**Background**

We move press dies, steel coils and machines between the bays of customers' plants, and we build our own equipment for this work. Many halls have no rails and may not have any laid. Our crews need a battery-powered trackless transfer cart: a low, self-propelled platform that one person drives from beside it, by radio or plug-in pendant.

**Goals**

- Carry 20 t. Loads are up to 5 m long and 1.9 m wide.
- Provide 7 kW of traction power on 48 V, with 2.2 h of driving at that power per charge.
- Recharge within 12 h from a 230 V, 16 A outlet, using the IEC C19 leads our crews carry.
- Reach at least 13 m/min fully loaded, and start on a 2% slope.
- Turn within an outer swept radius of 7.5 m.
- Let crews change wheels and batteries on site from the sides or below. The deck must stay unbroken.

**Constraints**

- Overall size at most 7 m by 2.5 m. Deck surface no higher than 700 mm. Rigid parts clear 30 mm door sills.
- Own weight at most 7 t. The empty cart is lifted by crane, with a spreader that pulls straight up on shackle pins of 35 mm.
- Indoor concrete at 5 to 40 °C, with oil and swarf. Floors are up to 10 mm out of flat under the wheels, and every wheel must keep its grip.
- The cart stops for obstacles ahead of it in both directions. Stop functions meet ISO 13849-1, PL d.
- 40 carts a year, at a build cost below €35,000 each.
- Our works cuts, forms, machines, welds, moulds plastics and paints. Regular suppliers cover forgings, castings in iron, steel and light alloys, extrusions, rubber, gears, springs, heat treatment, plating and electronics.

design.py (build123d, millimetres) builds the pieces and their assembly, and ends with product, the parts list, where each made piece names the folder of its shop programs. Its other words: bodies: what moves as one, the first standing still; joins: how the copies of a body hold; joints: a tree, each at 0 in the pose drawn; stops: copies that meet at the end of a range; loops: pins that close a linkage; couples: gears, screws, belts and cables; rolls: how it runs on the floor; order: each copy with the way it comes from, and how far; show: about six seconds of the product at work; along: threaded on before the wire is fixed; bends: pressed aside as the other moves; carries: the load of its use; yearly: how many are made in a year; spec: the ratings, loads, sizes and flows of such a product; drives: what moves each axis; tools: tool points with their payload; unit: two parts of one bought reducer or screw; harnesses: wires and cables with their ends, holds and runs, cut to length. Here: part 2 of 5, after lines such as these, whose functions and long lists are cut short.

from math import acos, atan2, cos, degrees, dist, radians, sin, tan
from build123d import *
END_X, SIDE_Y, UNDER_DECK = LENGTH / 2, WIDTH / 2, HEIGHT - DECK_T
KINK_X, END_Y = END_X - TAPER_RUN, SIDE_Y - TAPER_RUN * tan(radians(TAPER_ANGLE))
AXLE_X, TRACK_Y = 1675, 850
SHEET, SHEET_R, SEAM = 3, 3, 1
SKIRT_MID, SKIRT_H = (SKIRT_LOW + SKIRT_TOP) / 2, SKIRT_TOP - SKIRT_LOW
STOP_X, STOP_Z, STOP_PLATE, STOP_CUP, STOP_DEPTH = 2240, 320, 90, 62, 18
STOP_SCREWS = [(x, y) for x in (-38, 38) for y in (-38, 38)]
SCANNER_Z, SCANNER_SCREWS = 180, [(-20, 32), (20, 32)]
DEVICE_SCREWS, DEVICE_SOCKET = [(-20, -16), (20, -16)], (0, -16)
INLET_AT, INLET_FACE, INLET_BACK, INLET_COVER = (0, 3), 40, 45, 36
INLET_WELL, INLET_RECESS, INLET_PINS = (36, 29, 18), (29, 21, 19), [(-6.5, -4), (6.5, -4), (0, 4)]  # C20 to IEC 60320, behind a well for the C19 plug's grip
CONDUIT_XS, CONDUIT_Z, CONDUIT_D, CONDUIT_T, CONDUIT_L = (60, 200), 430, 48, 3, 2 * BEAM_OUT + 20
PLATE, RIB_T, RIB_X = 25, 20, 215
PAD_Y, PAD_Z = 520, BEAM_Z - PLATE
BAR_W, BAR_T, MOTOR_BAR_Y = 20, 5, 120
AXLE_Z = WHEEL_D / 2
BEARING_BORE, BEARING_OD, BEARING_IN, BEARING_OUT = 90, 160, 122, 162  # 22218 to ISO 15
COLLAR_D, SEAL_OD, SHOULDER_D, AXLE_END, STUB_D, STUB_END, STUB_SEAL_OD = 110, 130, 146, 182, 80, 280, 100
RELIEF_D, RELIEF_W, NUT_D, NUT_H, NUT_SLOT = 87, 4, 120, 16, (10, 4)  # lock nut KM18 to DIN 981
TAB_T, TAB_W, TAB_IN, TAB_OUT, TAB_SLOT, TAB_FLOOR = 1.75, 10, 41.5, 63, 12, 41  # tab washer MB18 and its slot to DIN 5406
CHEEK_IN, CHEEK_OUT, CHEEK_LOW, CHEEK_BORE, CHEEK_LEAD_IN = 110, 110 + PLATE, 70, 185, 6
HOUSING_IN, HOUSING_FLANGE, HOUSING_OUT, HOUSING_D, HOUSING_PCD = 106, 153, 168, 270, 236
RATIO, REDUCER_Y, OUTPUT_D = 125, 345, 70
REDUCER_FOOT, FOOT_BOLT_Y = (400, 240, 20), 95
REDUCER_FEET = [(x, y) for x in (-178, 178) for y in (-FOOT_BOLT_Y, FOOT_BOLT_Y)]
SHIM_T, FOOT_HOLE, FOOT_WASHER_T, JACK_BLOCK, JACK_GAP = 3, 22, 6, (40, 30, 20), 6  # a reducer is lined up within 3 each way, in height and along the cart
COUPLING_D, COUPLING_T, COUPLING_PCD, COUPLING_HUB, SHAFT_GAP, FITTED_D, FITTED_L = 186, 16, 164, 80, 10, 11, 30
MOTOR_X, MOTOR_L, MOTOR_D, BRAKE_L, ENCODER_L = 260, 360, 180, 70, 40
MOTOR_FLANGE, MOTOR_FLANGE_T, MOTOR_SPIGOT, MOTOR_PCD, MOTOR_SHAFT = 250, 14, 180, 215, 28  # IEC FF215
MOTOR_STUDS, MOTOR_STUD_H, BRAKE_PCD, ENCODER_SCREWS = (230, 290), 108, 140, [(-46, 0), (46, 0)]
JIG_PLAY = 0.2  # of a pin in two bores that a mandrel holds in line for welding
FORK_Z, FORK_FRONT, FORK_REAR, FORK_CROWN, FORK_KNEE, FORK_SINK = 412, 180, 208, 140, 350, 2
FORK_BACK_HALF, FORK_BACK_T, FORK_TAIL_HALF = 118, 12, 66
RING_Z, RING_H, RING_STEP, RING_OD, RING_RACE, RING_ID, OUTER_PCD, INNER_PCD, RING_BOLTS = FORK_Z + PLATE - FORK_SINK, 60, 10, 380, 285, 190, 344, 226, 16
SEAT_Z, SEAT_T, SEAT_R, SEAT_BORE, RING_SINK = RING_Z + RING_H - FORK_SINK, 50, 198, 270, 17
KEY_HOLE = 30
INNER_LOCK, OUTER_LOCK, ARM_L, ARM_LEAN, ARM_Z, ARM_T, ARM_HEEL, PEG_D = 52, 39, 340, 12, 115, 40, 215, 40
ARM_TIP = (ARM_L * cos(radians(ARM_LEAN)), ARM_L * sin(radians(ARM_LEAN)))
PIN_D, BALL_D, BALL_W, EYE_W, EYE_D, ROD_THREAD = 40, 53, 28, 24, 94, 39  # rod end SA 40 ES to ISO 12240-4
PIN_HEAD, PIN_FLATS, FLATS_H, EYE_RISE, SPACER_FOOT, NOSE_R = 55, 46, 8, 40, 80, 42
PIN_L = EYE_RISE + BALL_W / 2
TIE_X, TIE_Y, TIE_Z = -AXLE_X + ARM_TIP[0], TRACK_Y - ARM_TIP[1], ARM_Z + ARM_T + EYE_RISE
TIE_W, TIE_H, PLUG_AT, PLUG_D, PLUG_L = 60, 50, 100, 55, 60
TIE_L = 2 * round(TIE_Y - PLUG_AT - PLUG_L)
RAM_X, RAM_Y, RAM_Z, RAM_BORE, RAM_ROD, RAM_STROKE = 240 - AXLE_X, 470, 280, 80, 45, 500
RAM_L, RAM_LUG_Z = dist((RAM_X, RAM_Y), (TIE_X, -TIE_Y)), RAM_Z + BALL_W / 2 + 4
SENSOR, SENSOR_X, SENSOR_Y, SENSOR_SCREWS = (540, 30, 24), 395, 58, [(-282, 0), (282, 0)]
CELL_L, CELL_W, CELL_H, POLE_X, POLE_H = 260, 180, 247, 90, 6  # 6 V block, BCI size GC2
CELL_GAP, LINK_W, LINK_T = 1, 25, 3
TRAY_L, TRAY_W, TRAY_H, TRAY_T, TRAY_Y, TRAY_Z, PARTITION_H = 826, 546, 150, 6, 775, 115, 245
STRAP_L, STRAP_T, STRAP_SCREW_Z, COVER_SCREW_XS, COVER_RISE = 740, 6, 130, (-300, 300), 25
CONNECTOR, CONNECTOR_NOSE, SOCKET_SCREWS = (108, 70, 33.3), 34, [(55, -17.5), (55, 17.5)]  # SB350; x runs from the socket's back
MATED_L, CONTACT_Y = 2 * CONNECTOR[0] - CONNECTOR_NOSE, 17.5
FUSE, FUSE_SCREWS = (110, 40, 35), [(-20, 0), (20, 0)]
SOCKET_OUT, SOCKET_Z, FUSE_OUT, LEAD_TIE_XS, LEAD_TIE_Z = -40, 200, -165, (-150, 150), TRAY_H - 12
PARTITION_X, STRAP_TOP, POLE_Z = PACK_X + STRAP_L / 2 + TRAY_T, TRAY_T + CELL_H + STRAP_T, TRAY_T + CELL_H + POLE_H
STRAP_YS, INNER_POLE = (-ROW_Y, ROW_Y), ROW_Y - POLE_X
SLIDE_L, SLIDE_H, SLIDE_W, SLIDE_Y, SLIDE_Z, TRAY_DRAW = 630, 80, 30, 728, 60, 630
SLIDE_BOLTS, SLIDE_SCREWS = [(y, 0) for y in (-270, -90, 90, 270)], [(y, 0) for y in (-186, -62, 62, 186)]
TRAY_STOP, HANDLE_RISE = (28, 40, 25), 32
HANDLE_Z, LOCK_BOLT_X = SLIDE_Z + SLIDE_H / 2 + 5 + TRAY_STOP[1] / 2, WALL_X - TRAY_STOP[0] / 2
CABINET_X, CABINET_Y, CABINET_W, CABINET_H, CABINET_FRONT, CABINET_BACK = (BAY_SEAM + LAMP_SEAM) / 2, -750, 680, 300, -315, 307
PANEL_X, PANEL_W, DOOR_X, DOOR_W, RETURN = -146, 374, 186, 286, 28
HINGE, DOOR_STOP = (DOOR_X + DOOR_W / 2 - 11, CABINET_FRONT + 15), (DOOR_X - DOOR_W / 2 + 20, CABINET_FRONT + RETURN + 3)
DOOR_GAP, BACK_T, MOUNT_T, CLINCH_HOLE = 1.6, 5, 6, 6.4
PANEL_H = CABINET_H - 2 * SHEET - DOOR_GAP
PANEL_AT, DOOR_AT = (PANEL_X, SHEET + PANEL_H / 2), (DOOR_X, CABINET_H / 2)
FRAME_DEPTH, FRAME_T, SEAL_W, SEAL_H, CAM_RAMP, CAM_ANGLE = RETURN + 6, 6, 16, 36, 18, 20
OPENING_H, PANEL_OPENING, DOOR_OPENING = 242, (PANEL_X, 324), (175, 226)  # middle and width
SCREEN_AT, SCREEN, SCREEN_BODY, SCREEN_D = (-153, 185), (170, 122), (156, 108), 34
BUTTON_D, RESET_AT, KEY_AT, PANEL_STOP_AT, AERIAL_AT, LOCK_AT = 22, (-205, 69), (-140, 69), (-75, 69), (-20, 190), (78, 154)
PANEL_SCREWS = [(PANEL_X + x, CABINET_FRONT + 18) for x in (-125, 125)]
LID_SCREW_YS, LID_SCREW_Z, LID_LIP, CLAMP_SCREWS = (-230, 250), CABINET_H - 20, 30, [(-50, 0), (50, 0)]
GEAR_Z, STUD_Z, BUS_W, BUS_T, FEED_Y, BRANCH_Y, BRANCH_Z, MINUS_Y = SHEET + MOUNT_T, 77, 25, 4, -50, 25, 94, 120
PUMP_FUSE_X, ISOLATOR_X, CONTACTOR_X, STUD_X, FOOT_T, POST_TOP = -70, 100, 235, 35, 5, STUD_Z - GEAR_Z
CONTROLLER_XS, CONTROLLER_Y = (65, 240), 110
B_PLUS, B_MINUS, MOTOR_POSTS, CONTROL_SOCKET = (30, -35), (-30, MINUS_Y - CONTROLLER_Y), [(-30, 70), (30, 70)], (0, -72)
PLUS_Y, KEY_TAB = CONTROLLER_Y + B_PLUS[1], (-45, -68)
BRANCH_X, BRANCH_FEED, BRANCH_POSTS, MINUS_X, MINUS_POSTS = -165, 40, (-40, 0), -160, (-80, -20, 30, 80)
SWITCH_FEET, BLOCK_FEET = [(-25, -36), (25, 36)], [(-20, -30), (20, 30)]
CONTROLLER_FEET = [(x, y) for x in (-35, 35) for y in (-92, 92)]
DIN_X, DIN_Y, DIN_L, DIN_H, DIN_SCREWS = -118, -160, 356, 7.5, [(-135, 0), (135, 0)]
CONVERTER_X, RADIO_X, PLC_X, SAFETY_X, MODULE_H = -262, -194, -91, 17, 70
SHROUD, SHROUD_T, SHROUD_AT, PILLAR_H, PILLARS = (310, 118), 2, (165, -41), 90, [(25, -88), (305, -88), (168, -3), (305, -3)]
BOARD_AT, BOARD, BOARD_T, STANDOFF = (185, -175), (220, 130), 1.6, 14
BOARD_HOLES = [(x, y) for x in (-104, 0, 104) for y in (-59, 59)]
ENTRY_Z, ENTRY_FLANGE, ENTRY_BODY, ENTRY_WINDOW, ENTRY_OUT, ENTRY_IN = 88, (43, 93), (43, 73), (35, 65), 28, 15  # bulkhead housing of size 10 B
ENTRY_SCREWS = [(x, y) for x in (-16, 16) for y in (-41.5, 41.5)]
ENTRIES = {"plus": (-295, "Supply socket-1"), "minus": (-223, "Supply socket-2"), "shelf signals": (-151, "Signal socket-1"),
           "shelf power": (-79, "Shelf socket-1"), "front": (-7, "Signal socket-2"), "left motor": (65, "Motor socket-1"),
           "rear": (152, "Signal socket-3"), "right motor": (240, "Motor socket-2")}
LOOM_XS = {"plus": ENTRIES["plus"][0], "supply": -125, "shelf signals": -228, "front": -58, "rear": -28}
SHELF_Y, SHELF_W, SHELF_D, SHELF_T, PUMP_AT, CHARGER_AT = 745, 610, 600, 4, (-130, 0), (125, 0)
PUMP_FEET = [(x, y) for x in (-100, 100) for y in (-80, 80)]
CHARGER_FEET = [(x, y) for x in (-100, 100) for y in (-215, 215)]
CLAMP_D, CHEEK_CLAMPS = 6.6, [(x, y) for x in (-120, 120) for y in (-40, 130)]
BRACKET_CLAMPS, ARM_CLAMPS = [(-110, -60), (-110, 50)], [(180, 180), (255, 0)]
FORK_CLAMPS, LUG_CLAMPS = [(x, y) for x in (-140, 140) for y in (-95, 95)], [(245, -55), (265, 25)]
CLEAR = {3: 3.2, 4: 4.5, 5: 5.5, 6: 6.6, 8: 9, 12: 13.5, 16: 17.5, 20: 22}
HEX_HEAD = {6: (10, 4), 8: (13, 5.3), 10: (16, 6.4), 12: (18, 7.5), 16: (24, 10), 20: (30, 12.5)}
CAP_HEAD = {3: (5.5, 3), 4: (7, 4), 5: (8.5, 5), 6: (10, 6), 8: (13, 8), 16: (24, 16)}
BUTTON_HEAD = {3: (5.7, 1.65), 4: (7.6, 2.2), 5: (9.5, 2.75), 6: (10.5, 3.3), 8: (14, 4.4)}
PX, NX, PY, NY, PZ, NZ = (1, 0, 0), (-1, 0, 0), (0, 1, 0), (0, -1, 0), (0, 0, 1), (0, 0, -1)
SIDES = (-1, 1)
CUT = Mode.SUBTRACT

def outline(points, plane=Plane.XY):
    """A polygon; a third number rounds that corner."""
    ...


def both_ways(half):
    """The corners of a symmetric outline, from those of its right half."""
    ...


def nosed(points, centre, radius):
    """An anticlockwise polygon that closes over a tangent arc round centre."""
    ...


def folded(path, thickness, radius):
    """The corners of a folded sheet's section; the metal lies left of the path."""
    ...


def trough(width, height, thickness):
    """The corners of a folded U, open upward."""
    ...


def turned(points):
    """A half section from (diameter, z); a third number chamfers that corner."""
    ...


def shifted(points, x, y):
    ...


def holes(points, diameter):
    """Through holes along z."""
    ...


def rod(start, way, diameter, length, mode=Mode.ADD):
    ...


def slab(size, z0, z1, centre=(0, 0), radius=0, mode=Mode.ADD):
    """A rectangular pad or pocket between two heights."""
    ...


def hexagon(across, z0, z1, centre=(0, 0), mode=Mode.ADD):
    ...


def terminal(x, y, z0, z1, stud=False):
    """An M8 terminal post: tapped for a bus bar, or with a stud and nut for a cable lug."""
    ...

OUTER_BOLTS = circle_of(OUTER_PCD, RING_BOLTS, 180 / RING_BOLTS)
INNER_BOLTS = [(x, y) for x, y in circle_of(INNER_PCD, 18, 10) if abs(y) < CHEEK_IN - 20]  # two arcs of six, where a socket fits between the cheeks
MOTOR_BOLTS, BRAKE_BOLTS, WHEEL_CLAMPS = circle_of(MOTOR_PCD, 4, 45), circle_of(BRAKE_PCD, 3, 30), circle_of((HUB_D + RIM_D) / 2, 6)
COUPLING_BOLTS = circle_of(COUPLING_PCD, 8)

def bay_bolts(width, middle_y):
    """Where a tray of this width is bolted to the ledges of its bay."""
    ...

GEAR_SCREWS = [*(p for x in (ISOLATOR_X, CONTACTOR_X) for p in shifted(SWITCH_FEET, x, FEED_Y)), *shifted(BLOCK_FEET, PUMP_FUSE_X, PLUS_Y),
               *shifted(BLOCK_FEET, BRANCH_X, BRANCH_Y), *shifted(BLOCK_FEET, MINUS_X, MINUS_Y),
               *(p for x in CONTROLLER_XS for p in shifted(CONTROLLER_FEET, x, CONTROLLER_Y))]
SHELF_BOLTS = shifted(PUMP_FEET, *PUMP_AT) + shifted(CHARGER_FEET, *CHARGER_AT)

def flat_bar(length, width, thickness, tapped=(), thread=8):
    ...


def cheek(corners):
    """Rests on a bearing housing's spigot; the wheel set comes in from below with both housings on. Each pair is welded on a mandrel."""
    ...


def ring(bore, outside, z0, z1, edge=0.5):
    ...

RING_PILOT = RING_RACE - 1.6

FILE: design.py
def make_fork_plate():
    with BuildPart() as part:
        half = [(-155, -CHEEK_OUT - 12, 40), (FORK_CROWN - 10, -CHEEK_OUT - 12, 20), (FORK_REAR + FORK_BACK_T + 6, -FORK_TAIL_HALF, 10)]
        extrude(outline(half + [(x, -y, radius) for x, y, radius in reversed(half)]), PLATE)  # swings clear of the band
        rod((0, 0, PLATE), NZ, RING_PILOT, FORK_SINK, CUT)  # a flat seat that centres the slewing ring
        holes(FORK_CLAMPS, CLAMP_D)
        holes(INNER_BOLTS, CLEAR[16])
        holes([(OUTER_PCD / 2, 0)], KEY_HOLE)  # steering brings each screw of the outer ring over this hole or past the plate's edge
    return part.part


def make_fork_cheek():
    return cheek([(125, CHEEK_LOW), (FORK_REAR, ARM_Z - 12), (FORK_REAR, FORK_KNEE), (FORK_CROWN, FORK_Z),
                  (-FORK_CROWN, FORK_Z), (-FORK_FRONT, 240), (-FORK_FRONT, ARM_Z - 12), (-125, CHEEK_LOW)])


def make_fork_back():
    """Closes both cheeks, the arm and the fork plate to a box behind the tyre."""
    with BuildPart() as part:
        extrude(outline(both_ways([(FORK_BACK_HALF, ARM_Z + ARM_T), (FORK_BACK_HALF, FORK_KNEE), (FORK_TAIL_HALF, FORK_Z)])), FORK_BACK_T)
    return part.part


def make_steering_arm():
    """Welded across both cheeks; its heel meets the steering stop."""
    with BuildPart() as part:
        extrude(nosed([(240, ARM_HEEL), (170, ARM_HEEL), (170, CHEEK_OUT), (FORK_REAR, CHEEK_OUT), (FORK_REAR, -FORK_BACK_HALF),
                       (FORK_REAR + FORK_BACK_T + 4, -FORK_BACK_HALF)], ARM_TIP, NOSE_R), ARM_T)
        holes([ARM_TIP], PIN_D)
        holes([(FORK_REAR, CHEEK_OUT)], 10)  # clears the cheek's corner
        holes(ARM_CLAMPS, CLAMP_D)
    return part.part


def make_ram_lug():
    """Holds the top of the ram pin on the left fork; the notch clears the rocking beam at full lock."""
    with BuildPart() as part:
        root = FORK_REAR + FORK_BACK_T
        extrude(nosed([(268, 72), (252, 78), (root + 6, FORK_BACK_HALF), (root, FORK_BACK_HALF), (root, -FORK_BACK_HALF), (root + 6, -FORK_BACK_HALF)],
                      ARM_TIP, NOSE_R + 3), ARM_T)
        holes([ARM_TIP], PIN_HEAD + JIG_PLAY)
        holes(LUG_CLAMPS, CLAMP_D)
    return part.part


def pin_section(shoulder, top):
    """Stations are measured from the face of the arm; the nut draws balls and spacers tight under the shoulder."""
    return [(0, -75), (24, -75, 2), (24, -ARM_T - 4), (20, -ARM_T - 4), (20, 2 - ARM_T), (PIN_D - 0.04, 2 - ARM_T, 1),
            (PIN_D - 0.04, shoulder), (PIN_HEAD, shoulder, 1), (PIN_HEAD, top, 1), (0, top)]


PIN_SECTION = pin_section(PIN_L, PIN_L + FLATS_H + 4)
RAM_PIN_SECTION = pin_section(PIN_L + RAM_Z - TIE_Z, RAM_LUG_Z - ARM_Z + FLATS_H)


def headed_pin(section):
    with BuildPart() as part:
        revolve(turned(section), Axis.Z)
        top = section[-1][1]
        for side in SIDES:  # spanner flats
            slab((PIN_HEAD, 10), top - FLATS_H, top, (0, side * (PIN_FLATS / 2 + 5)), mode=CUT)
    return part.part


def make_link_pin():
    return headed_pin(PIN_SECTION)


def make_ram_pin():
    """Carries the tie rod's left eye and the cylinder's rod eye, between the arm and the ram lug."""
    return headed_pin(RAM_PIN_SECTION)


def make_pin_spacer():
    """Its wide foot takes bending off the pin."""
    with BuildPart() as part:
        bore, top = PIN_D + 0.1, EYE_RISE - BALL_W / 2
        revolve(turned([(bore, 0, 0.5), (SPACER_FOOT, 0, 0.5), (SPACER_FOOT, 14), (PIN_HEAD, top - 4), (PIN_HEAD, top, 0.5), (bore, top, 0.5)]), Axis.Z)
    return part.part


def make_ram_spacer():
    return ring(PIN_D + 0.1, PIN_HEAD, 0, RAM_Z - TIE_Z - BALL_W)


def make_tie_rod():
    return flat_bar(TIE_L, TIE_W, TIE_H)


def make_tie_rod_plug():
    with BuildPart() as part:
        revolve(turned([(ROD_THREAD, 0), (PLUG_D, 0, 5), (PLUG_D, PLUG_L, 1), (ROD_THREAD, PLUG_L)]), Axis.Z)  # the large chamfer takes the weld
    return part.part


# ---------------------------------------------------------------- battery trays and shelf

def pan(length, width, height, thickness):
    """A sheet with four edges folded up and open corners."""
    extrude(outline(trough(length, height, thickness), Plane.XZ), width / 2 - 2 * thickness - 1, both=True)
    extrude(outline(trough(width, height, thickness), Plane.YZ), length / 2 - 2 * thickness - 1, both=True)


def strap_slots(plane, depth):
    """Slots, so that the straps can be set down on the cells."""
    with BuildSketch(plane) as sketch:
        with Locations(*[(y, STRAP_SCREW_Z) for y in STRAP_YS]):
            SlotOverall(14, CLEAR[6], rotation=90)
    extrude(sketch.sketch, depth, mode=CUT)


def make_battery_tray():
    with BuildPart() as part:
        pan(TRAY_L, TRAY_W, TRAY_H, TRAY_T)
        strap_slots(Plane.YZ, -TRAY_L / 2)
        for y in STRAP_YS:  # for the driver
            rod((0, y, STRAP_SCREW_Z), PX, 20, TRAY_L / 2, CUT)
        for side in SIDES:  # one set of holes for each side of the cart
            for y, z in shifted(SLIDE_SCREWS, side * (SLIDE_Y - TRAY_Y), SLIDE_Z):
                rod((-TRAY_L / 2, y, z), PX, CLEAR[8], TRAY_L, CUT)
        for x in LEAD_TIE_XS:
            rod((x, -TRAY_W / 2, LEAD_TIE_Z), PY, 8, TRAY_W, CUT)
    return part.part


def make_tray_partition():
    """Ends the pack, and carries its fuse and its connector; x points out of the cart."""
    with BuildPart() as part:
        extrude(outline(both_ways([(TRAY_W / 2 - TRAY_T, TRAY_T, 8), (TRAY_W / 2 - TRAY_T, PARTITION_H, 20)])), TRAY_T)
        strap_slots(Plane.XY, TRAY_T)
        holes(shifted(SLIDE_SCREWS, SLIDE_Y - TRAY_Y, SLIDE_Z), 20)  # for the driver
        holes(shifted(SOCKET_SCREWS, SOCKET_OUT, SOCKET_Z) + shifted(FUSE_SCREWS, FUSE_OUT, SOCKET_Z + CONTACT_Y), 6)
    return part.part


def make_tray_handle():
    """A bow for two hands or a hook; its ends lock the tray, and keep it from going in the wrong way round."""
    with BuildPart() as part:
        path = both_ways([(-LOCK_BOLT_X - 20, 0), (-150 - HANDLE_RISE, 0), (-150, HANDLE_RISE)])
        extrude(outline(folded(path, TRAY_T, TRAY_T), Plane.XZ), TRAY_STOP[1] / 2, both=True)
        with BuildSketch():
            with GridLocations(2 * LOCK_BOLT_X, 0, 2, 1):
                SlotCenterToCenter(2 * SHIM_T, CLEAR[12])
        extrude(amount=TRAY_T, mode=CUT)
    return part.part


def make_cell_strap():
    """Holds a row of cells down, midway between their poles; drawn with its legs up."""
    with BuildPart() as part:
        drop = STRAP_TOP - STRAP_SCREW_Z
        extrude(outline(trough(STRAP_L, drop + 20, STRAP_T), Plane.XZ), 20, both=True)
        rod((-STRAP_L / 2, 0, drop), PX, 6, STRAP_L, CUT)
        holes([(x, 0) for x in COVER_SCREW_XS], 6)
    return part.part


POLE_COVER_SCREWS = [(x, y) for x in COVER_SCREW_XS for y in STRAP_YS]


def make_pole_cover():
    with BuildPart() as part:
        slab((STRAP_L, 2 * CELL_L), 0, SHEET, radius=15)
        holes(POLE_COVER_SCREWS, CLEAR[6])
    return part.part


def copper_bar(path, bolts, width=BUS_W, thickness=BUS_T):
    """A flat conductor along a path of square turns."""
    with BuildPart() as part:
        with BuildSketch():
            for a, b in zip(path, path[1:]):
                with Locations(((a[0] + b[0]) / 2, (a[1] + b[1]) / 2)):
                    RectangleRounded(abs(b[0] - a[0]) + width, abs(b[1] - a[1]) + width, 4)
        extrude(amount=thickness)
        holes(bolts, CLEAR[8])
    return part.part


def straight_link(span, width=LINK_W, thickness=LINK_T):
    ends = [(-span / 2, 0), (span / 2, 0)]
    return copper_bar(ends, ends, width, thickness)


def make_cell_link():
    return straight_link(CELL_W + CELL_GAP)


def make_row_link():
    return straight_link(2 * INNER_POLE)


def make_shelf():
    with BuildPart() as part:
        extrude(outline(trough(SHELF_D, 35, SHELF_T), Plane.YZ), SHELF_W / 2, both=True)
        holes(bay_bolts(SHELF_W, SHELF_Y) + SHELF_BOLTS, CLEAR[8])
    return part.part


# ---------------------------------------------------------------- cabinet

def make_cabinet_shell():
    with BuildPart() as part:
        extrude(outline(trough(CABINET_W, CABINET_H, SHEET), Plane.XZ.offset(-CABINET_FRONT)), CABINET_BACK - CABINET_FRONT, dir=PY)
        holes(bay_bolts(CABINET_W, CABINET_Y), CLEAR[8])
        holes(shifted(BOARD_HOLES, *BOARD_AT), 4.2)
        holes(PANEL_SCREWS, CLEAR[5])
        holes([HINGE, DOOR_STOP], 6)
        for y in LID_SCREW_YS:
            rod((-CABINET_W / 2, y, LID_SCREW_Z), PX, CLEAR[5], CABINET_W, CUT)
    return part.part


def make_mounting_plate():  # takes the switchgear's threads and spreads the controllers' heat
    with BuildPart() as part:
        extrude(outline([(-290, -180, 5), (62, -180, 5), (62, -102, 5), (320, -102, 5), (320, 215, 5), (-290, 215, 5)]), MOUNT_T)
        holes(GEAR_SCREWS + PILLARS + shifted(DIN_SCREWS, DIN_X, DIN_Y), 5)
    return part.part


def make_cabinet_back():
    with BuildPart() as part:
        slab((CABINET_W, CABINET_H), 0, BACK_T, (0, CABINET_H / 2), SHEET + SHEET_R)
        for x, _ in ENTRIES.values():
            slab(ENTRY_WINDOW, 0, BACK_T, (x, ENTRY_Z), 3, CUT)
            holes(shifted(ENTRY_SCREWS, x, ENTRY_Z), 4)
    return part.part


def make_cabinet_frame():  # the seals of panel and door bear on it
    with BuildPart() as part:
        slab((CABINET_W - 2 * SHEET, CABINET_H - 2 * SHEET), 0, FRAME_T, radius=SHEET_R)
        for middle, width in (PANEL_OPENING, DOOR_OPENING):
            slab((width, OPENING_H), 0, FRAME_T, (middle, 0), 10, CUT)
    return part.part


def make_shroud():  # keeps the hand on the isolator from the bus bars
    with BuildPart() as part:
        slab(SHROUD, 0, SHROUD_T, SHROUD_AT, 8)
        holes([(ISOLATOR_X, FEED_Y)], 34)
        slab((14, 50), 0, SHROUD_T, (ISOLATOR_X, FEED_Y), 4, CUT)
        holes([(CONTACTOR_X, FEED_Y)], 44)
        holes(PILLARS, CLEAR[5])
    return part.part


def make_cabinet_lid():
    with BuildPart() as part:
        width, peak = CABINET_W - 2 * SHEET, FRAME_DEPTH + FRAME_T
        lip_from = CABINET_FRONT + peak
        path = both_ways([(width / 2, -LID_LIP), (width / 2, 0)])
        extrude(outline(folded(path, SHEET, SHEET_R), Plane.XZ.offset(-lip_from)), CABINET_BACK - lip_from, dir=PY)
        slab((width - 4 * SHEET - 2, peak), -SHEET, 0, (0, CABINET_FRONT + peak / 2))
        holes([HINGE, *PANEL_SCREWS], 6)
        for y in LID_SCREW_YS:
            rod((-CABINET_W / 2, y, LID_SCREW_Z - CABINET_H), PX, CLINCH_HOLE, CABINET_W, CUT)
    return part.part


def on_front(point, middle):
    """A place on the cabinet's front, as seen from inside a panel centred at middle."""
    return middle[0] - point[0], point[1] - middle[1]


def make_control_panel():
    """Hooks on two pins of the lid and is screwed from below, so that it comes off in the cart."""
    with BuildPart() as part:
        pan(PANEL_W, PANEL_H, RETURN, SHEET)
        slab((SCREEN_BODY[0] + 1, SCREEN_BODY[1] + 1), 0, SHEET, on_front(SCREEN_AT, PANEL_AT), 2, CUT)
        holes([on_front(p, PANEL_AT) for p in (RESET_AT, KEY_AT, PANEL_STOP_AT)], BUTTON_D + 0.3)  # IEC 60947-5-1
        holes([on_front(AERIAL_AT, PANEL_AT)], CLEAR[6])
        for x, y in PANEL_SCREWS:
            rod((PANEL_X - x, 0, y - CABINET_FRONT), NY, CLINCH_HOLE, PANEL_H, CUT)
            rod((PANEL_X - x, 0, y - CABINET_FRONT), PY, 7, PANEL_H, CUT)
    return part.part


def make_cabinet_door():
    with BuildPart() as part:
        extrude(outline(trough(CABINET_H - 2 * SHEET - 2 * DOOR_GAP, RETURN, SHEET), Plane.YZ), DOOR_W / 2, both=True)
        holes([on_front(LOCK_AT, DOOR_AT)], 16.3)
        rod((DOOR_X - HINGE[0], -CABINET_H / 2, HINGE[1] - CABINET_FRONT), PY, 6.3, CABINET_H, CUT)
    return part.part


def make_lock_cam():  # its bent edge draws the door onto the seal
    with BuildPart() as part:
        path = [(-26, 0), (-6, 0), (CAM_RAMP * cos(radians(CAM_ANGLE)) - 6, -CAM_RAMP * sin(radians(CAM_ANGLE)))]
        extrude(outline(folded(path, SHEET, SHEET_R), Plane.YZ.offset(-14)), 26, dir=NX)  # tongue
        extrude(outline([(-14, -26), (10, -26, 6), (10, 10, 6), (-10, 10, 6), (-10, -10), (-14, -10)]), SHEET)  # hub, with the bend's relief
        slab((8.2, 8.2), 0, SHEET, mode=CUT)
    return part.part


def make_screen_clamp():  # its legs press on the back of the panel
    with BuildPart() as part:
        extrude(outline(trough(SCREEN[0] + 4, SCREEN_D, SHEET), Plane.XZ), 15, both=True)
        holes(CLAMP_SCREWS, CLEAR[4])
    return part.part


def make_loom_bar():
    with BuildPart() as part:
        slab((CABINET_W - 2 * SHEET, BAR_W), 0, BAR_T)
        for x in LOOM_XS.values():
            for side in SIDES:  # slots for a cable tie
                slab((4, 9), 0, BAR_T, (x + side * 6, 0), 1, CUT)
    return part.part


# Bolts of the bus bars
FEED_BOLTS = [(BRANCH_X + BRANCH_FEED, BRANCH_Y), (ISOLATOR_X + STUD_X, FEED_Y), (CONTACTOR_X - STUD_X, FEED_Y)]
PLUS_BOLTS = [(PUMP_FUSE_X + STUD_X, PLUS_Y), *((x + B_PLUS[0], PLUS_Y) for x in CONTROLLER_XS), (CONTACTOR_X + STUD_X, FEED_Y)]
MINUS_BOLTS = [(x + B_MINUS[0], MINUS_Y) for x in CONTROLLER_XS]
MINUS_LUGS = [(MINUS_X + x, MINUS_Y) for x in MINUS_POSTS]


def make_feed_bar():
    branch, isolator, contactor = FEED_BOLTS
    lane = (FEED_Y + BRANCH_Y) / 2
    return copper_bar([branch, (branch[0], lane), (isolator[0], lane), isolator, contactor], FEED_BOLTS)


def make_plus_bar():
    return copper_bar(PLUS_BOLTS, PLUS_BOLTS)


def make_minus_bar():
    return copper_bar([MINUS_LUGS[0], MINUS_BOLTS[-1]], MINUS_LUGS + MINUS_BOLTS)


def make_relay_board():
    with BuildPart() as part:
        slab(BOARD, 0, BOARD_T)
        holes(BOARD_HOLES, CLEAR[3])
    return part.part


# ---------------------------------------------------------------- standard parts

def hex_bolt(d, length):
    across, high = HEX_HEAD[d]
    with BuildPart() as part:
        hexagon(across, 0, high)
        revolve(turned([(0, 0), (1.2 * across, 0), (1.2 * across, high, 0.12 * across), (0, high)]), Axis.Z, mode=Mode.INTERSECT)
        rod((0, 0, 0), NZ, d, length)
    return part.part


def cap_screw(d, length):
    across, high = CAP_HEAD[d]
    with BuildPart() as part:
        revolve(turned([(0, -length), (d, -length), (d, 0), (across, 0), (across, high, d / 10), (0, high)]), Axis.Z)
        hexagon(0.8 * d, 0.45 * high, high, mode=CUT)
    return part.part


def button_screw(d, length):
    across, high = BUTTON_HEAD[d]
    with BuildPart() as part:
        with BuildSketch(Plane.XZ):
            with BuildLine():
                side = Polyline((0.4 * d, high), (0, high), (0, -length), (d / 2, -length), (d / 2, 0), (across / 2, 0), (across / 2, 0.15 * high))
                RadiusArc(side @ 0, side @ 1, 0.6 * across)
            make_face()
        revolve(axis=Axis.Z)
        hexagon(0.62 * d, 0.4 * high, high, mode=CUT)
    return part.part


def nut(d, across, high):
    with BuildPart() as part:
        hexagon(across, 0, high)
        holes([(0, 0)], d)
    return part.part


def make_weld_nut():
    with BuildPart() as part:
        rod((0, 0, 0), PZ, 22, 2)
        hexagon(13, 2, 10)
        holes([(0, 0)], 8)
    return part.part


SLIDE_TEE = both_ways([(30, 12), (30, 18), (22, 18), (22, SLIDE_W)])


def make_slide_rail():
    with BuildPart() as part:
        slab((SLIDE_L, SLIDE_H), 0, 22)
        extrude(outline(SLIDE_TEE, Plane.YZ), SLIDE_L / 2, both=True, mode=CUT)
        holes(SLIDE_BOLTS, 8)
    return part.part


def make_slide_runner():
    with BuildPart() as part:
        extrude(outline(SLIDE_TEE, Plane.YZ), SLIDE_L / 2, both=True)
        holes(SLIDE_SCREWS, 8)
    return part.part


def pillar(d, height):
    with BuildPart() as part:
        hexagon(2 * d, 0, height)
        rod((0, 0, 0), NZ, d, 5)
        rod((0, 0, height), NZ, d, 2 * d, CUT)
    return part.part


def make_clinch_nut():
    with BuildPart() as part:
        revolve(turned([(5, -0.9), (CLINCH_HOLE, -0.9), (CLINCH_HOLE, 0), (8.7, 0), (8.7, 2), (5, 2)]), Axis.Z)
    return part.part


def parallel_key(key):
    width, height, length, _ = key
    with BuildPart() as part:
        with BuildSketch():
            SlotOverall(length, width)
        extrude(amount=height)
    return part.part


def make_axle_nut():
    with BuildPart() as part:
        revolve(turned([(BEARING_BORE, 0), (NUT_D, 0, 6), (NUT_D, NUT_H, 1), (BEARING_BORE, NUT_H)]), Axis.Z)
        with PolarLocations(NUT_D / 2, 4):
            Box(2 * NUT_SLOT[1], NUT_SLOT[0], 2 * NUT_H, mode=CUT)
    return part.part


def make_tab_washer():
    """As locked: the inner tab lies in the shaft's slot, and one outer tab is bent into the nut."""
    with BuildPart() as part:
        root = NUT_D / 2 - NUT_SLOT[1] + 0.5
        rod((0, 0, 0), PZ, 2 * TAB_OUT, TAB_T)  # the unbent tabs as one rim
        slab((20, TAB_W), 0, TAB_T, (root + TAB_T + 10, 0), mode=CUT)
        slab((TAB_T, TAB_W - 1), 0, 8, (root + TAB_T / 2, 0))
        holes([(0, 0)], BEARING_BORE + 0.2)
        slab((8, TAB_W), 0, TAB_T, (TAB_IN + 4, 0))
    return part.part


def make_fitted_bolt():
    with BuildPart() as part:
        add(hex_bolt(10, 50))
        rod((0, 0, 0), NZ, FITTED_D, FITTED_L)
    return part.part


def shim_pack(size, slot):
    """Slotted leaves that go in round a slackened bolt; drawn at their nominal height."""
    with BuildPart() as part:
        slab((size, size), 0, SHIM_T, radius=3)
        holes([(0, 0)], slot)
        slab((slot, size), 0, SHIM_T, (0, size / 2), mode=CUT)
    return part.part


def make_door_pin():
    with BuildPart() as part:
        revolve(turned([(0, 0), (6.15, 0), (6.15, SHEET - 0.5), (6, SHEET), (6, 12, 0.5), (0, 12)]), Axis.Z)  # the ribbed neck bites into the sheet
    return part.part


def make_grease_nipple():
    with BuildPart() as part:
        revolve(turned([(0, -7), (16, -7), (16, 4), (10, 5), (10, 8), (16, 8), (16, 11, 1), (0, 11)]), Axis.Z)
        hexagon(17, 0, 4)
    return part.part


def make_conduit_bush():
    with BuildPart() as part:
        bore = CONDUIT_D - 2 * CONDUIT_T
        revolve(turned([(bore - 4, -12), (bore, -12, 0.5), (bore, 0), (CONDUIT_D, 0), (CONDUIT_D, 4, 1), (bore - 4, 4, 2)]), Axis.Z)
    return part.part


# ---------------------------------------------------------------- bought drive and steering units

def coupling_half(bore, key_width, key_to):
    """Hub and flanged sleeve; z runs from the flange's face."""
    with BuildPart() as part:
        hub, end = SHAFT_GAP / 2, SHAFT_GAP / 2 + COUPLING_HUB
        revolve(turned([(120, 0), (COUPLING_D, 0, 1), (COUPLING_D, COUPLING_T, 1), (140, COUPLING_T), (140, 63, 4), (112, 63), (112, end, 2),
                        (bore, end, 1), (bore, hub), (120, hub)]), Axis.Z)
        slab((key_to, key_width), hub, end, (key_to / 2, 0), mode=CUT)
        holes(COUPLING_BOLTS, FITTED_D)
    return part.part


def make_reducer_case():
    with BuildPart() as part:
        top = PAD_Z - SHIM_T - AXLE_Z
        extrude(outline(both_ways([(150, -150, 110), (150, top)]), Plane.XZ), 105, both=True)
        slab(REDUCER_FOOT[:2], top - REDUCER_FOOT[2], top, radius=12)
        rod((0, -120, 0), PY, 170, 240)
        rod((140, 0, 0), PX, 150, MOTOR_X - 140)
        rod((MOTOR_X, 0, 0), NX, MOTOR_FLANGE, 18)
        extrude(outline(both_ways([(138, -138, 98), (138, top - 24)]), Plane.XZ), 92, both=True, mode=CUT)  # oil room
        rod((0, -120, 0), PY, OUTPUT_D + 0.1, 240, CUT)
        rod((MOTOR_X, 0, 0), NX, 50.1, MOTOR_X - 130, CUT)
        rod((MOTOR_X - 64.9, 0, 0), NX, 90.1, 40.2, CUT)  # input bearings
        rod((MOTOR_X, 0, 0), NX, MOTOR_SPIGOT + 0.05, 5, CUT)
        for y, z in MOTOR_BOLTS:
            rod((MOTOR_X, y, z), NX, 12, 18, CUT)
        for x, y in REDUCER_FEET:
            rod((x, y, top), NZ, FOOT_HOLE, REDUCER_FOOT[2], CUT)
    return part.part

def make_reducer_output():
    with BuildPart() as part:
        end = TRACK_Y - REDUCER_Y - STUB_END - SHAFT_GAP
        revolve(turned([(0, -118), (OUTPUT_D, -118), (OUTPUT_D, -91.8), (100, -91.8), (100, -35), (250, -35, 3), (250, 35, 3), (100, 35),
                        (100, 91.8), (OUTPUT_D, 91.8), (OUTPUT_D, end, 1), (0, end)]), Axis.Z)
        slab((12, 20), end - 75, end - 5, (33.5, 0))
    return part.part


def make_reducer_input():
    with BuildPart() as part:
        tip = 125.3 - MOTOR_X
        revolve(turned([(0, tip), (40, tip), (64, tip + 12), (50, tip + 12), (50, -105), (90, -105), (90, -65), (50, -65), (50, -8),
                        (MOTOR_SHAFT, -8, 1), (MOTOR_SHAFT, -62), (0, -62)]), Axis.Z)
        slab((17.4, 8), -62, -8, (8.7, 0), mode=CUT)
    return part.part


def make_motor_stator():
    with BuildPart() as part:
        revolve(turned([(35.1, -4), (MOTOR_SPIGOT, -4, 1), (MOTOR_SPIGOT, 0), (MOTOR_FLANGE, 0), (MOTOR_FLANGE, MOTOR_FLANGE_T), (MOTOR_D, MOTOR_FLANGE_T),
                        (MOTOR_D, MOTOR_L, 4), (25.1, MOTOR_L), (25.1, MOTOR_L - 25), (122, MOTOR_L - 25), (122, 25), (35.1, 25)]), Axis.Z)
        holes(MOTOR_BOLTS, CLEAR[12])
        slab((44, 20), MOTOR_STUDS[0] - 25, MOTOR_STUDS[1] + 25, (0, MOTOR_D / 2))
        for z in MOTOR_STUDS:
            rod((0, MOTOR_STUD_H, z), NY, 18, 10)
            rod((0, MOTOR_STUD_H, z), PY, 8, 13)
            rod((0, MOTOR_STUD_H + 4, z), PY, 14, 6)
        for x, y in BRAKE_BOLTS:
            rod((x, y, MOTOR_L), NZ, 8, 16, CUT)
    return part.part


def make_motor_rotor():
    with BuildPart() as part:
        back, tail = MOTOR_L - 25.2, MOTOR_L + BRAKE_L
        revolve(turned([(0, -60), (MOTOR_SHAFT, -60, 1), (MOTOR_SHAFT, -4), (35, -4), (35, 25.2), (45, 25.2), (45, 45), (120, 45, 12), (120, 250, 12), (80, 250),
                        (80, 315), (35, 315), (35, back), (25, back), (25, tail - 5, 1), (15, tail - 5), (15, tail + 28, 1), (0, tail + 28)]), Axis.Z)
        slab((7, 8), -56, -10, (13.5, 0))
        slab((7, 8), MOTOR_L + 2, MOTOR_L + 22, (12, 0))
        slab((4, 15), tail, tail + 28, (8, 0), mode=CUT)  # flat for the encoder
    return part.part


def make_brake_body():
    with BuildPart() as part:
        revolve(turned([(124, 0), (162, 0), (162, BRAKE_L, 3), (40, BRAKE_L), (40, 24), (56, 24), (56, 12.2), (124, 12.2)]), Axis.Z)
        holes(BRAKE_BOLTS, CLEAR[8])
        rod((0, 62, BRAKE_L), PZ, 14, 12)  # M12 socket
        rod((0, 78, 40), PY, 10, 70)  # hand release
        rod((0, 135, 40), PY, 20, 25)
        slab((30, 24), 45, 65, (0, 88), 2)  # the lever's switch
        for x, y in ENCODER_SCREWS:
            rod((x, y, BRAKE_L), NZ, 4, 10, CUT)
    return part.part


def make_brake_disc():
    with BuildPart() as part:
        revolve(turned([(25, 0.2), (120, 0.2), (120, 12), (50, 12), (50, 22), (25, 22)]), Axis.Z)
        slab((16, 8), 0, 22, (8, 0), mode=CUT)
    return part.part


def make_encoder_body():
    with BuildPart() as part:
        slab((104, 18), 0, 3, radius=4)
        rod((0, 0, 0), PZ, 76, ENCODER_L)
        rod((0, 0, 0), PZ, 16, 3, CUT)
        rod((0, 0, 3), PZ, 30.2, 29, CUT)
        rod((0, 0, ENCODER_L), PZ, 14, 12)  # M12 socket
        holes(ENCODER_SCREWS, CLEAR[4])
    return part.part


def make_encoder_hub():
    with BuildPart() as part:
        revolve(turned([(15.02, 3.1), (30, 3.1), (30, 31.9), (15.02, 31.9)]), Axis.Z)
        slab((4, 12), 3.1, 31.9, (8.02, 0))
    return part.part


def make_slewing_outer_ring():
    with BuildPart() as part:
        revolve(turned([(RING_RACE + 0.2, RING_STEP), (RING_OD, RING_STEP, 1), (RING_OD, RING_H, 1), (RING_RACE + 0.2, RING_H)]), Axis.Z)
        with Locations((0, 0, RING_H / 2)):
            Torus(RING_RACE / 2, 10.1, mode=CUT)
        holes(OUTER_BOLTS, CLEAR[16])
        for x, y in OUTER_BOLTS:
            rod((x, y, RING_STEP), PZ, 26, RING_SINK, CUT)
        rod((2 - RING_OD / 2, 0, RING_H / 2), NX, 11, 18)  # angled grease nipple, reached from below
        rod((-10 - RING_OD / 2, 0, RING_H / 2), NZ, 7, 16)
    return part.part


def make_slewing_inner_ring():
    with BuildPart() as part:
        revolve(turned([(RING_ID, 0, 1), (RING_RACE - 2, 0, 1), (RING_RACE - 2, RING_H - RING_STEP), (RING_ID, RING_H - RING_STEP, 1)]), Axis.Z)
        with Locations((0, 0, RING_H / 2)):
            Torus(RING_RACE / 2, 10)  # the row of balls
        holes(INNER_BOLTS, 16)
    return part.part


def make_steering_sensor():
    """Reads the piston's magnet through the barrel's wall."""
    with BuildPart() as part:
        slab((SENSOR[0] + 44, SENSOR[1]), 0, SHEET, radius=4)
        slab(SENSOR[:2], 0, SENSOR[2], radius=2)
        rod((-SENSOR[0] / 2 + 20, 0, SENSOR[2]), PZ, 14, 12)  # M12 socket
        holes(SENSOR_SCREWS, CLEAR[6])
    return part.part


def make_bearing_outer_ring():
    with BuildPart() as part:
        revolve(turned([(130, BEARING_IN), (BEARING_OD, BEARING_IN, 2), (BEARING_OD, BEARING_OUT, 2), (130, BEARING_OUT)]), Axis.Z)
        with Locations((0, 0, (BEARING_IN + BEARING_OUT) / 2)):
            Sphere(72, mode=CUT)
    return part.part


def make_bearing_inner_ring():
    """With both rows of rollers."""
    with BuildPart() as part:
        revolve(turned([(BEARING_BORE, BEARING_IN, 2), (108, BEARING_IN), (108, BEARING_IN + 3), (150, BEARING_IN + 3), (150, BEARING_OUT - 3),
                        (108, BEARING_OUT - 3), (108, BEARING_OUT), (BEARING_BORE, BEARING_OUT, 2)]), Axis.Z)
        with Locations((0, 0, (BEARING_IN + BEARING_OUT) / 2)):
            Sphere(71.9, mode=Mode.INTERSECT)
    return part.part


def eye_ball():
    with BuildPart() as part:
        Sphere(BALL_D / 2)
        Cylinder(BALL_D, BALL_W, mode=Mode.INTERSECT)
        holes([(0, 0)], PIN_D)
    return part.part


def ball_seat(x):
    with Locations((x, 0)):
        Sphere(BALL_D / 2 + 0.05, mode=CUT)


def make_rod_end():
    with BuildPart() as part:
        Cylinder(EYE_D / 2, EYE_W)
        slab((40, 40), -EYE_W / 2, EYE_W / 2, (42, 0))
        rod((55, 0, 0), PX, ROD_THREAD, 95)
        ball_seat(0)
    return part.part


RAM_PORTS = [(x, 30, 70) for x in (184, 216)]


def make_cylinder_barrel():
    with BuildPart() as part:
        Cylinder(EYE_D / 2, EYE_W)
        slab((70, 60), -EYE_W / 2, EYE_W / 2, (60, 0))
        rod((90, 0, 0), PX, RAM_BORE + 15, RAM_STROKE + 115)
        slab((80, 60), 35, 88, (200, 0))  # double pilot check valve
        rod((240, 0, 51), PX, 12, RAM_STROKE - 80)  # pipe to the rod side
        slab((26, 26), 40, 62, (RAM_STROKE + 165, 0))
        for x, _ in SENSOR_SCREWS:  # bosses for the sensor
            rod((SENSOR_X + x, SENSOR_Y, 0), NY, 20, 14)
            rod((SENSOR_X + x, SENSOR_Y, 0), NY, 6, 10, CUT)
        rod((115, 0, 0), PX, RAM_BORE, RAM_STROKE + 40, CUT)
        rod((115, 0, 0), PX, RAM_ROD + 0.1, RAM_STROKE + 90, CUT)
        ball_seat(0)
    return part.part


def make_cylinder_rod():
    with BuildPart() as part:
        piston, eye = 115 + RAM_STROKE / 2, RAM_L
        rod((piston, 0, 0), PX, RAM_BORE - 0.1, 40)
        rod((piston, 0, 0), PX, RAM_ROD, eye - piston - 52)
        slab((40, 44), -EYE_W / 2, EYE_W / 2, (eye - 42, 0))
        rod((eye, 0, -EYE_W / 2), PZ, EYE_D, EYE_W)
        ball_seat(eye)
    return part.part


PUMP_PORTS, PUMP_STUDS, PUMP_SOCKET = [(-70, y, 110) for y in (-16, 16)], [(x, -200, 172) for x in (-22, 22)], (40, -25, 195)


def make_power_unit():
    with BuildPart() as part:
        slab((224, 190), 0, FOOT_T, radius=8)
        slab((140, 80), FOOT_T, 170)  # pump and manifold
        rod((0, -40, 98), NY, 128, 200)  # motor
        rod((0, 40, 98), PY, 176, 230)  # tank
        rod((0, 230, 180), PZ, 40, 30)  # filler
        slab((70, 50), 170, 220)  # valve with its two solenoids
        rod((-100, 0, 195), PX, 44, 200)
        rod(PUMP_SOCKET, PY, 14, 14)
        for x, y, z in PUMP_STUDS:
            terminal(x, y, 150, z, stud=True)
        holes(PUMP_FEET, CLEAR[8])
    return part.part


# ---------------------------------------------------------------- bought electrics inside

def make_cell():
    with BuildPart() as part:
        slab((CELL_L, CELL_W), 0, CELL_H)
        chamfer(part.edges().group_by(Axis.Z)[-1], 3)
        for side in SIDES:
            terminal(side * POLE_X, 0, CELL_H, CELL_H + POLE_H)
    return part.part


def make_battery_socket():
    with BuildPart() as part:
        slab(CONNECTOR[:2], 0, CONNECTOR[2], (CONNECTOR[0] / 2, 0), 3)
        slab((CONNECTOR_NOSE, CONNECTOR[1] - 8), 4, CONNECTOR[2] - 4, (MATED_L / 2, 0), mode=CUT)
        holes(SOCKET_SCREWS, CLEAR[6])
    return part.part


def make_battery_plug():
    with BuildPart() as part:
        slab((CONNECTOR[0] - CONNECTOR_NOSE, CONNECTOR[1]), 0.5, CONNECTOR[2], ((CONNECTOR[0] + MATED_L) / 2, 0), 3)
        slab((CONNECTOR_NOSE, CONNECTOR[1] - 8), 4, CONNECTOR[2] - 4, (MATED_L / 2, 0))
    return part.part


CHARGER_STUDS, CHARGER_SOCKET, CHARGER_MAINS = [(x, -175, 160) for x in (-105, -65)], (-30, -200, 110), (-85, -60, 158)


def make_charger():
    with BuildPart() as part:
        slab((260, 456), 0, FOOT_T, radius=8)
        slab((260, 400), FOOT_T, 150, radius=10)
        for k in range(7):
            slab((6, 360), 150, 175, (20 * k - 10, 0))  # cooling fins
        for x, y, z in CHARGER_STUDS:
            terminal(x, y, 150, z, stud=True)
        rod(CHARGER_MAINS, NZ, 22, 8)
        holes(CHARGER_FEET, CLEAR[8])
    return part.part


def gear_base(length, width, height, feet):
    """The body of a piece of switchgear, with a foot under each screw."""
    slab((length, width), 0, height, radius=4)
    for x, y in feet:
        slab((18, 24), 0, FOOT_T, (x, y - (4 if y > 0 else -4)))
    holes(feet, CLEAR[5])


def make_main_fuse():
    with BuildPart() as part:
        slab(FUSE[:2], 0, FUSE[2], radius=4)
        holes(FUSE_SCREWS, CLEAR[6])
    return part.part


def fuse_way(x):
    slab((24, 24), 58, 78, (x, 0), 3)
    terminal(x, 0, 78, BRANCH_Z - GEAR_Z, stud=True)


def make_pump_fuse():
    with BuildPart() as part:
        gear_base(100, 40, 58, BLOCK_FEET)
        terminal(STUD_X, 0, 58, POST_TOP)
        fuse_way(-STUD_X)
    return part.part


def make_isolator():
    with BuildPart() as part:
        gear_base(104, 56, 58, SWITCH_FEET)
        rod((0, 0, 58), PZ, 32, 38)
        slab((12, 46), 96, 116, radius=4)
        for side in SIDES:
            terminal(side * STUD_X, 0, 58, POST_TOP, stud=side < 0)
    return part.part


def make_contactor():
    with BuildPart() as part:
        gear_base(104, 56, 58, SWITCH_FEET)
        rod((0, 0, 58), PZ, 40, 32)
        for side in SIDES:
            terminal(side * STUD_X, 0, 58, POST_TOP)
    return part.part


def make_fuse_block():
    with BuildPart() as part:
        gear_base(110, 44, 58, BLOCK_FEET)
        terminal(BRANCH_FEED, 0, 58, POST_TOP)
        for x in BRANCH_POSTS:
            fuse_way(x)
    return part.part


def make_minus_block():
    with BuildPart() as part:
        gear_base(190, 40, 58, BLOCK_FEET)
        for x in MINUS_POSTS:
            terminal(x, 0, 58, POST_TOP)
    return part.part


def make_motor_controller():
    with BuildPart() as part:
        slab((150, 200), 0, FOOT_T, radius=6)
        slab((136, 170), FOOT_T, 56, radius=10)
        slab((22, 16), 56, 62, CONTROL_SOCKET)
        for x, y in (B_PLUS, B_MINUS):
            terminal(x, y, 56, POST_TOP)
        for x, y in MOTOR_POSTS:
            terminal(x, y, 56, POST_TOP, stud=True)
        holes(CONTROLLER_FEET, CLEAR[5])
    return part.part


def make_din_rail():  # EN 60715, 35 x 7.5
    with BuildPart() as part:
        half = [(13.5, 0), (13.5, DIN_H - 1), (17.5, DIN_H - 1), (17.5, DIN_H), (12.5, DIN_H), (12.5, 1)]
        extrude(outline(both_ways(half), Plane.YZ), DIN_L / 2, both=True)
        holes(DIN_SCREWS, CLEAR[5])
    return part.part


def rail_module(width):
    """A case whose foot hooks under both lips of the rail."""
    with BuildPart() as part:
        half = [(17.5, 0), (17.5, -1), (16.8, -1), (18, -4), (45, -4), (45, MODULE_H - 20), (34, MODULE_H - 20), (34, MODULE_H)]
        extrude(outline(both_ways(half), Plane.YZ), width / 2, both=True)
    return part.part


def entry_socket():
    """A bulkhead housing with its gasket, insert and locking lever."""
    with BuildPart() as part:
        slab(ENTRY_FLANGE, 0, FOOT_T, radius=4)
        slab(ENTRY_BODY, FOOT_T, ENTRY_OUT, radius=5)
        slab((ENTRY_WINDOW[0] - 1, ENTRY_WINDOW[1] - 1), -ENTRY_IN, 0, radius=3)
        slab((8, 50), ENTRY_OUT - 14, ENTRY_OUT - 2, (ENTRY_BODY[0] / 2 + 4, 0))
        holes(ENTRY_SCREWS, CLEAR[4])
    return part.part


def front_seal(opening):
    """A hollow profile round an opening, at its free height; the cabinet's frame squeezes it by 5."""
    with BuildPart() as part:
        middle, width = opening
        slab((width + 2 * SEAL_W, OPENING_H + 2 * SEAL_W), -SHEET - SEAL_H, -SHEET, (middle, 0), 10 + SEAL_W)
        slab((width, OPENING_H), -SHEET - SEAL_H, -SHEET, (middle, 0), 10, CUT)
    return part.part


def make_contact_block():
    with BuildPart() as part:
        rod((0, 0, 0), NZ, 30, 14)
        slab((30, 38), -44, -14, radius=3)
        rod((0, 0, 0), NZ, BUTTON_D, 14, CUT)
    return part.part


# ---------------------------------------------------------------- bought fittings on the outside; z points outward

def make_stop_box():
    with BuildPart() as part:
        slab((STOP_PLATE, STOP_PLATE), 0, SHEET, radius=4)
        slab((STOP_CUP, STOP_CUP), -STOP_DEPTH - SHEET, 0, radius=5)
        slab((STOP_CUP - 6, STOP_CUP - 6), -STOP_DEPTH, SHEET, radius=3, mode=CUT)
        holes([(0, 0)], BUTTON_D + 0.3)
        holes(STOP_SCREWS, 3.4)
    return part.part


def make_stop_button():
    with BuildPart() as part:
        revolve(outline([(0, -15), (BUTTON_D / 2, -15), (BUTTON_D / 2, 0), (14.5, 0), (14.5, 10), (10, 10), (10, 17), (20, 17), (20, 29, 7), (0, 31)], Plane.XZ), Axis.Z)
    return part.part


def make_reset_button():
    with BuildPart() as part:
        revolve(turned([(0, -15), (BUTTON_D, -15), (BUTTON_D, 0), (29, 0), (29, 10, 1), (23, 10), (23, 14, 1), (0, 14)]), Axis.Z)
    return part.part


def make_key_switch():
    with BuildPart() as part:
        revolve(turned([(0, -15), (BUTTON_D, -15), (BUTTON_D, 0), (29, 0), (29, 10, 1), (18, 10), (18, 16, 1), (0, 16)]), Axis.Z)
        extrude(outline(both_ways([(4, 16), (4, 20), (11, 24), (11, 40, 6)]), Plane.YZ), 1.2, both=True)
    return part.part


GLASS = (134, 88)


def make_screen_case():
    with BuildPart() as part:
        slab(SCREEN, 0, 7, radius=8)
        chamfer(part.edges().group_by(Axis.Z)[-1], 2)
        slab(SCREEN_BODY, -SCREEN_D, 0, radius=3)
        slab(GLASS, 4, 7, mode=CUT)
        for x, y in CLAMP_SCREWS:
            rod((x, y, -SCREEN_D), PZ, 4, 10, CUT)
    return part.part


def make_aerial():
    with BuildPart() as part:
        rod((0, 0, 0), NZ, 6, 12)
        rod((0, 0, 0), PZ, 13, 22)
        with Locations((0, 0, 22)):
            Sphere(7.5)
        rod((0, 0, 22), PY, 10, 48)
    return part.part


def make_lock_body():
    with BuildPart() as part:
        slab((22, 56), 0, 4, radius=5)
        rod((0, 0, 0), NZ, 16, FRAME_DEPTH + FRAME_T)
        holes([(0, 0)], 11.6)
    return part.part


CAM_AT = FRAME_DEPTH + FRAME_T + 0.2


def make_lock_spindle():
    with BuildPart() as part:
        rod((0, 0, -CAM_AT), PZ, 11.5, CAM_AT + 4.1)
        slab((14, 38), 4.1, 9, radius=4)
        slab((8, 8), -CAM_AT - SHEET, -CAM_AT)
        rod((0, 0, -CAM_AT - SHEET), PZ, 5, 12, CUT)
    return part.part


def make_pendant_socket():
    with BuildPart() as part:
        revolve(turned([(0, -20), (16, -20), (16, 0), (26, 0), (26, 3), (16, 3), (16, 10), (0, 10)]), Axis.Z)
    return part.part


def make_bridging_plug():
    """Caps the pendant's socket and closes both its stop channels; it has to come off before the pendant goes on."""
    with BuildPart() as part:
        revolve(turned([(0, 10), (16, 10), (16, 4), (21, 4), (21, 8), (25, 8), (25, 20, 2), (0, 20)]), Axis.Z)
    return part.part


def device_base(height):
    """The foot of a lamp or inlet, with two tapped holes at its back."""
    slab((54, height), 0, 40, (0, height / 2 - 26), 4)
    for x, y in DEVICE_SCREWS:
        rod((x, y, 0), PZ, 4, 10, CUT)


def make_lamp_base():
    with BuildPart() as part:
        device_base(18)
        rod((*DEVICE_SOCKET, 0), NZ, 14, 12)  # M12 socket
    return part.part


def lens(height):
    with BuildPart() as part:
        revolve(outline([(0, 0), (19, 0), (17, height, 8), (0, height)], Plane.XZ), Axis.Z)
    return part.part


def make_inlet_base():
    with BuildPart() as part:
        device_base(48)
        mouth = INLET_FACE - INLET_WELL[2]
        floor = mouth - INLET_RECESS[2]
        rod((*INLET_AT, 0), NZ, INLET_COVER, INLET_BACK - 15)  # terminal cover, and its gland
        hexagon(22, -INLET_BACK, 0, INLET_AT)
        slab(INLET_WELL[:2], mouth, INLET_FACE, INLET_AT, 4, CUT)
        slab(INLET_RECESS[:2], floor, mouth, INLET_AT, 3, CUT)
        for pin, length in zip(INLET_PINS, (14, 14, 17)):  # the earth pin makes first
            slab((5, 2), floor, floor + length, shifted([pin], *INLET_AT)[0])
    return part.part


def make_inlet_cap():
    """Plugs the inlet's well."""
    with BuildPart() as part:
        slab((INLET_WELL[0] + 10, INLET_WELL[1] + 4), INLET_FACE, INLET_FACE + 5, INLET_AT, 6)
        chamfer(part.edges().group_by(Axis.Z)[-1], 2)
        slab(INLET_WELL[:2], INLET_FACE - 10, INLET_FACE, INLET_AT, 4)
    return part.part


def make_scanner_base():
    with BuildPart() as part:
        extrude(outline(both_ways([(40, 0, 3), (40, 80, 14)]), Plane.XZ), 45, dir=PY)
        rod((0, 6.2, 0), NZ, 12, 14)  # M12 socket
        for x, y in SCANNER_SCREWS:
            rod((x, y, 0), PZ, 4, 10, CUT)
    return part.part


def make_scanner_hood():
    with BuildPart() as part:
        revolve(outline([(0, 0), (38, 0), (38, 5), (33, 6), (28, 41, 3), (0, 41)], Plane.XZ), Axis.Z)
    return part.part


# ---------------------------------------------------------------- where the copies go, and in which order

PLACES, BODIES, JOINS = {}, {"frame": []}, []
HAND, UPRIGHT = {-1: "left", 1: "right"}, Rot(0, 0, 90)
COUPLING = Pos(0, 0, STUB_END + SHAFT_GAP / 2)  # where its flanges meet, on a drive shaft


def at(x, y, z, x_dir=PX, z_dir=PZ):
    return Plane((x, y, z), x_dir, z_dir).location


def facing(x, y, z, way):
    """A place whose z points along a level way, with its y upward."""
    return at(x, y, z, Vector(PZ).cross(Vector(way)), way)


def spot(place, x=0, y=0, z=0):
    return [round(v, 3) for v in (place * Pos(x, y, z)).position]


def way_of(place, way=PZ, length=1):
    return [round(v * length, 6) for v in (place * Pos(*way)).position - place.position]


def copy(name, place, body="frame"):
    PLACES.setdefault(name, []).append(place)
    BODIES.setdefault(body, []).append(f"{name}-{len(PLACES[name])}")
    return BODIES[body][-1]


def join(kind, first, *others):
    JOINS.extend([first, other, kind] for other in others)


class Bench:
    """A sub-assembly that is built aside, step by step."""

    def __init__(self, name, body="frame"):
        self.name, self.body, self.steps = name, body, []

    def put(self, copies, way=None, travel=60, **how):
        self.steps.append({"put": copies, **({"from": list(way), "travel": travel} if way else {}), **how})
        return copies

    def one(self, name, place, way=None, travel=60, body=None, weld=(), **how):
        made = self.put([copy(name, place, body or self.body)], way, travel, **how)[0]
        join("weld", made, *weld)
        return made

    def many(self, name, places, way, travel=60):
        return self.put([copy(name, place, self.body) for place in places], way, travel)

    def screws(self, name, place, points, z=0, travel=25, body=None, **how):
        return self.put([copy(name, place * Pos(x, y, z), body or self.body) for x, y in points], None if how else way_of(place), travel, **how)

    def round_axle(self, name, place, points, z, travel, body):
        """Fasteners round a level axle: each is brought up beside it, and then across to its hole."""
        for x, y in points:
            aside = way_of(place, PX, (HOUSING_D / 2 + 15) * (1 if x > 0 else -1) - x)
            self.one(name, place * Pos(x, y, z), body=body, path=[way_of(place, PZ, travel), aside, [0, 0, -340]])

    def weld_nuts(self, sheet, place, points, z=0, travel=25):
        for each in self.screws("Weld nut", place, points, z, travel):
            join("weld", each, sheet)

    def clinch_nuts(self, sheet, places, out):
        for each in self.put([copy("Clinch nut", place, self.body) for place in places], path=[way_of(places[0], PZ, 10), [40 * v for v in out]]):
            join("press", each, sheet)

    def take(self, other, way=None, travel=60, **how):
        self.steps.append({"group": other.name, "steps": other.steps})
        self.put(["@" + other.name], way, travel, **how)


def corner_place(end, side):
    return at(end * KINK_X, side * SIDE_Y, SKIRT_MID, (end, 0, 0), (0, 0, -end * side))
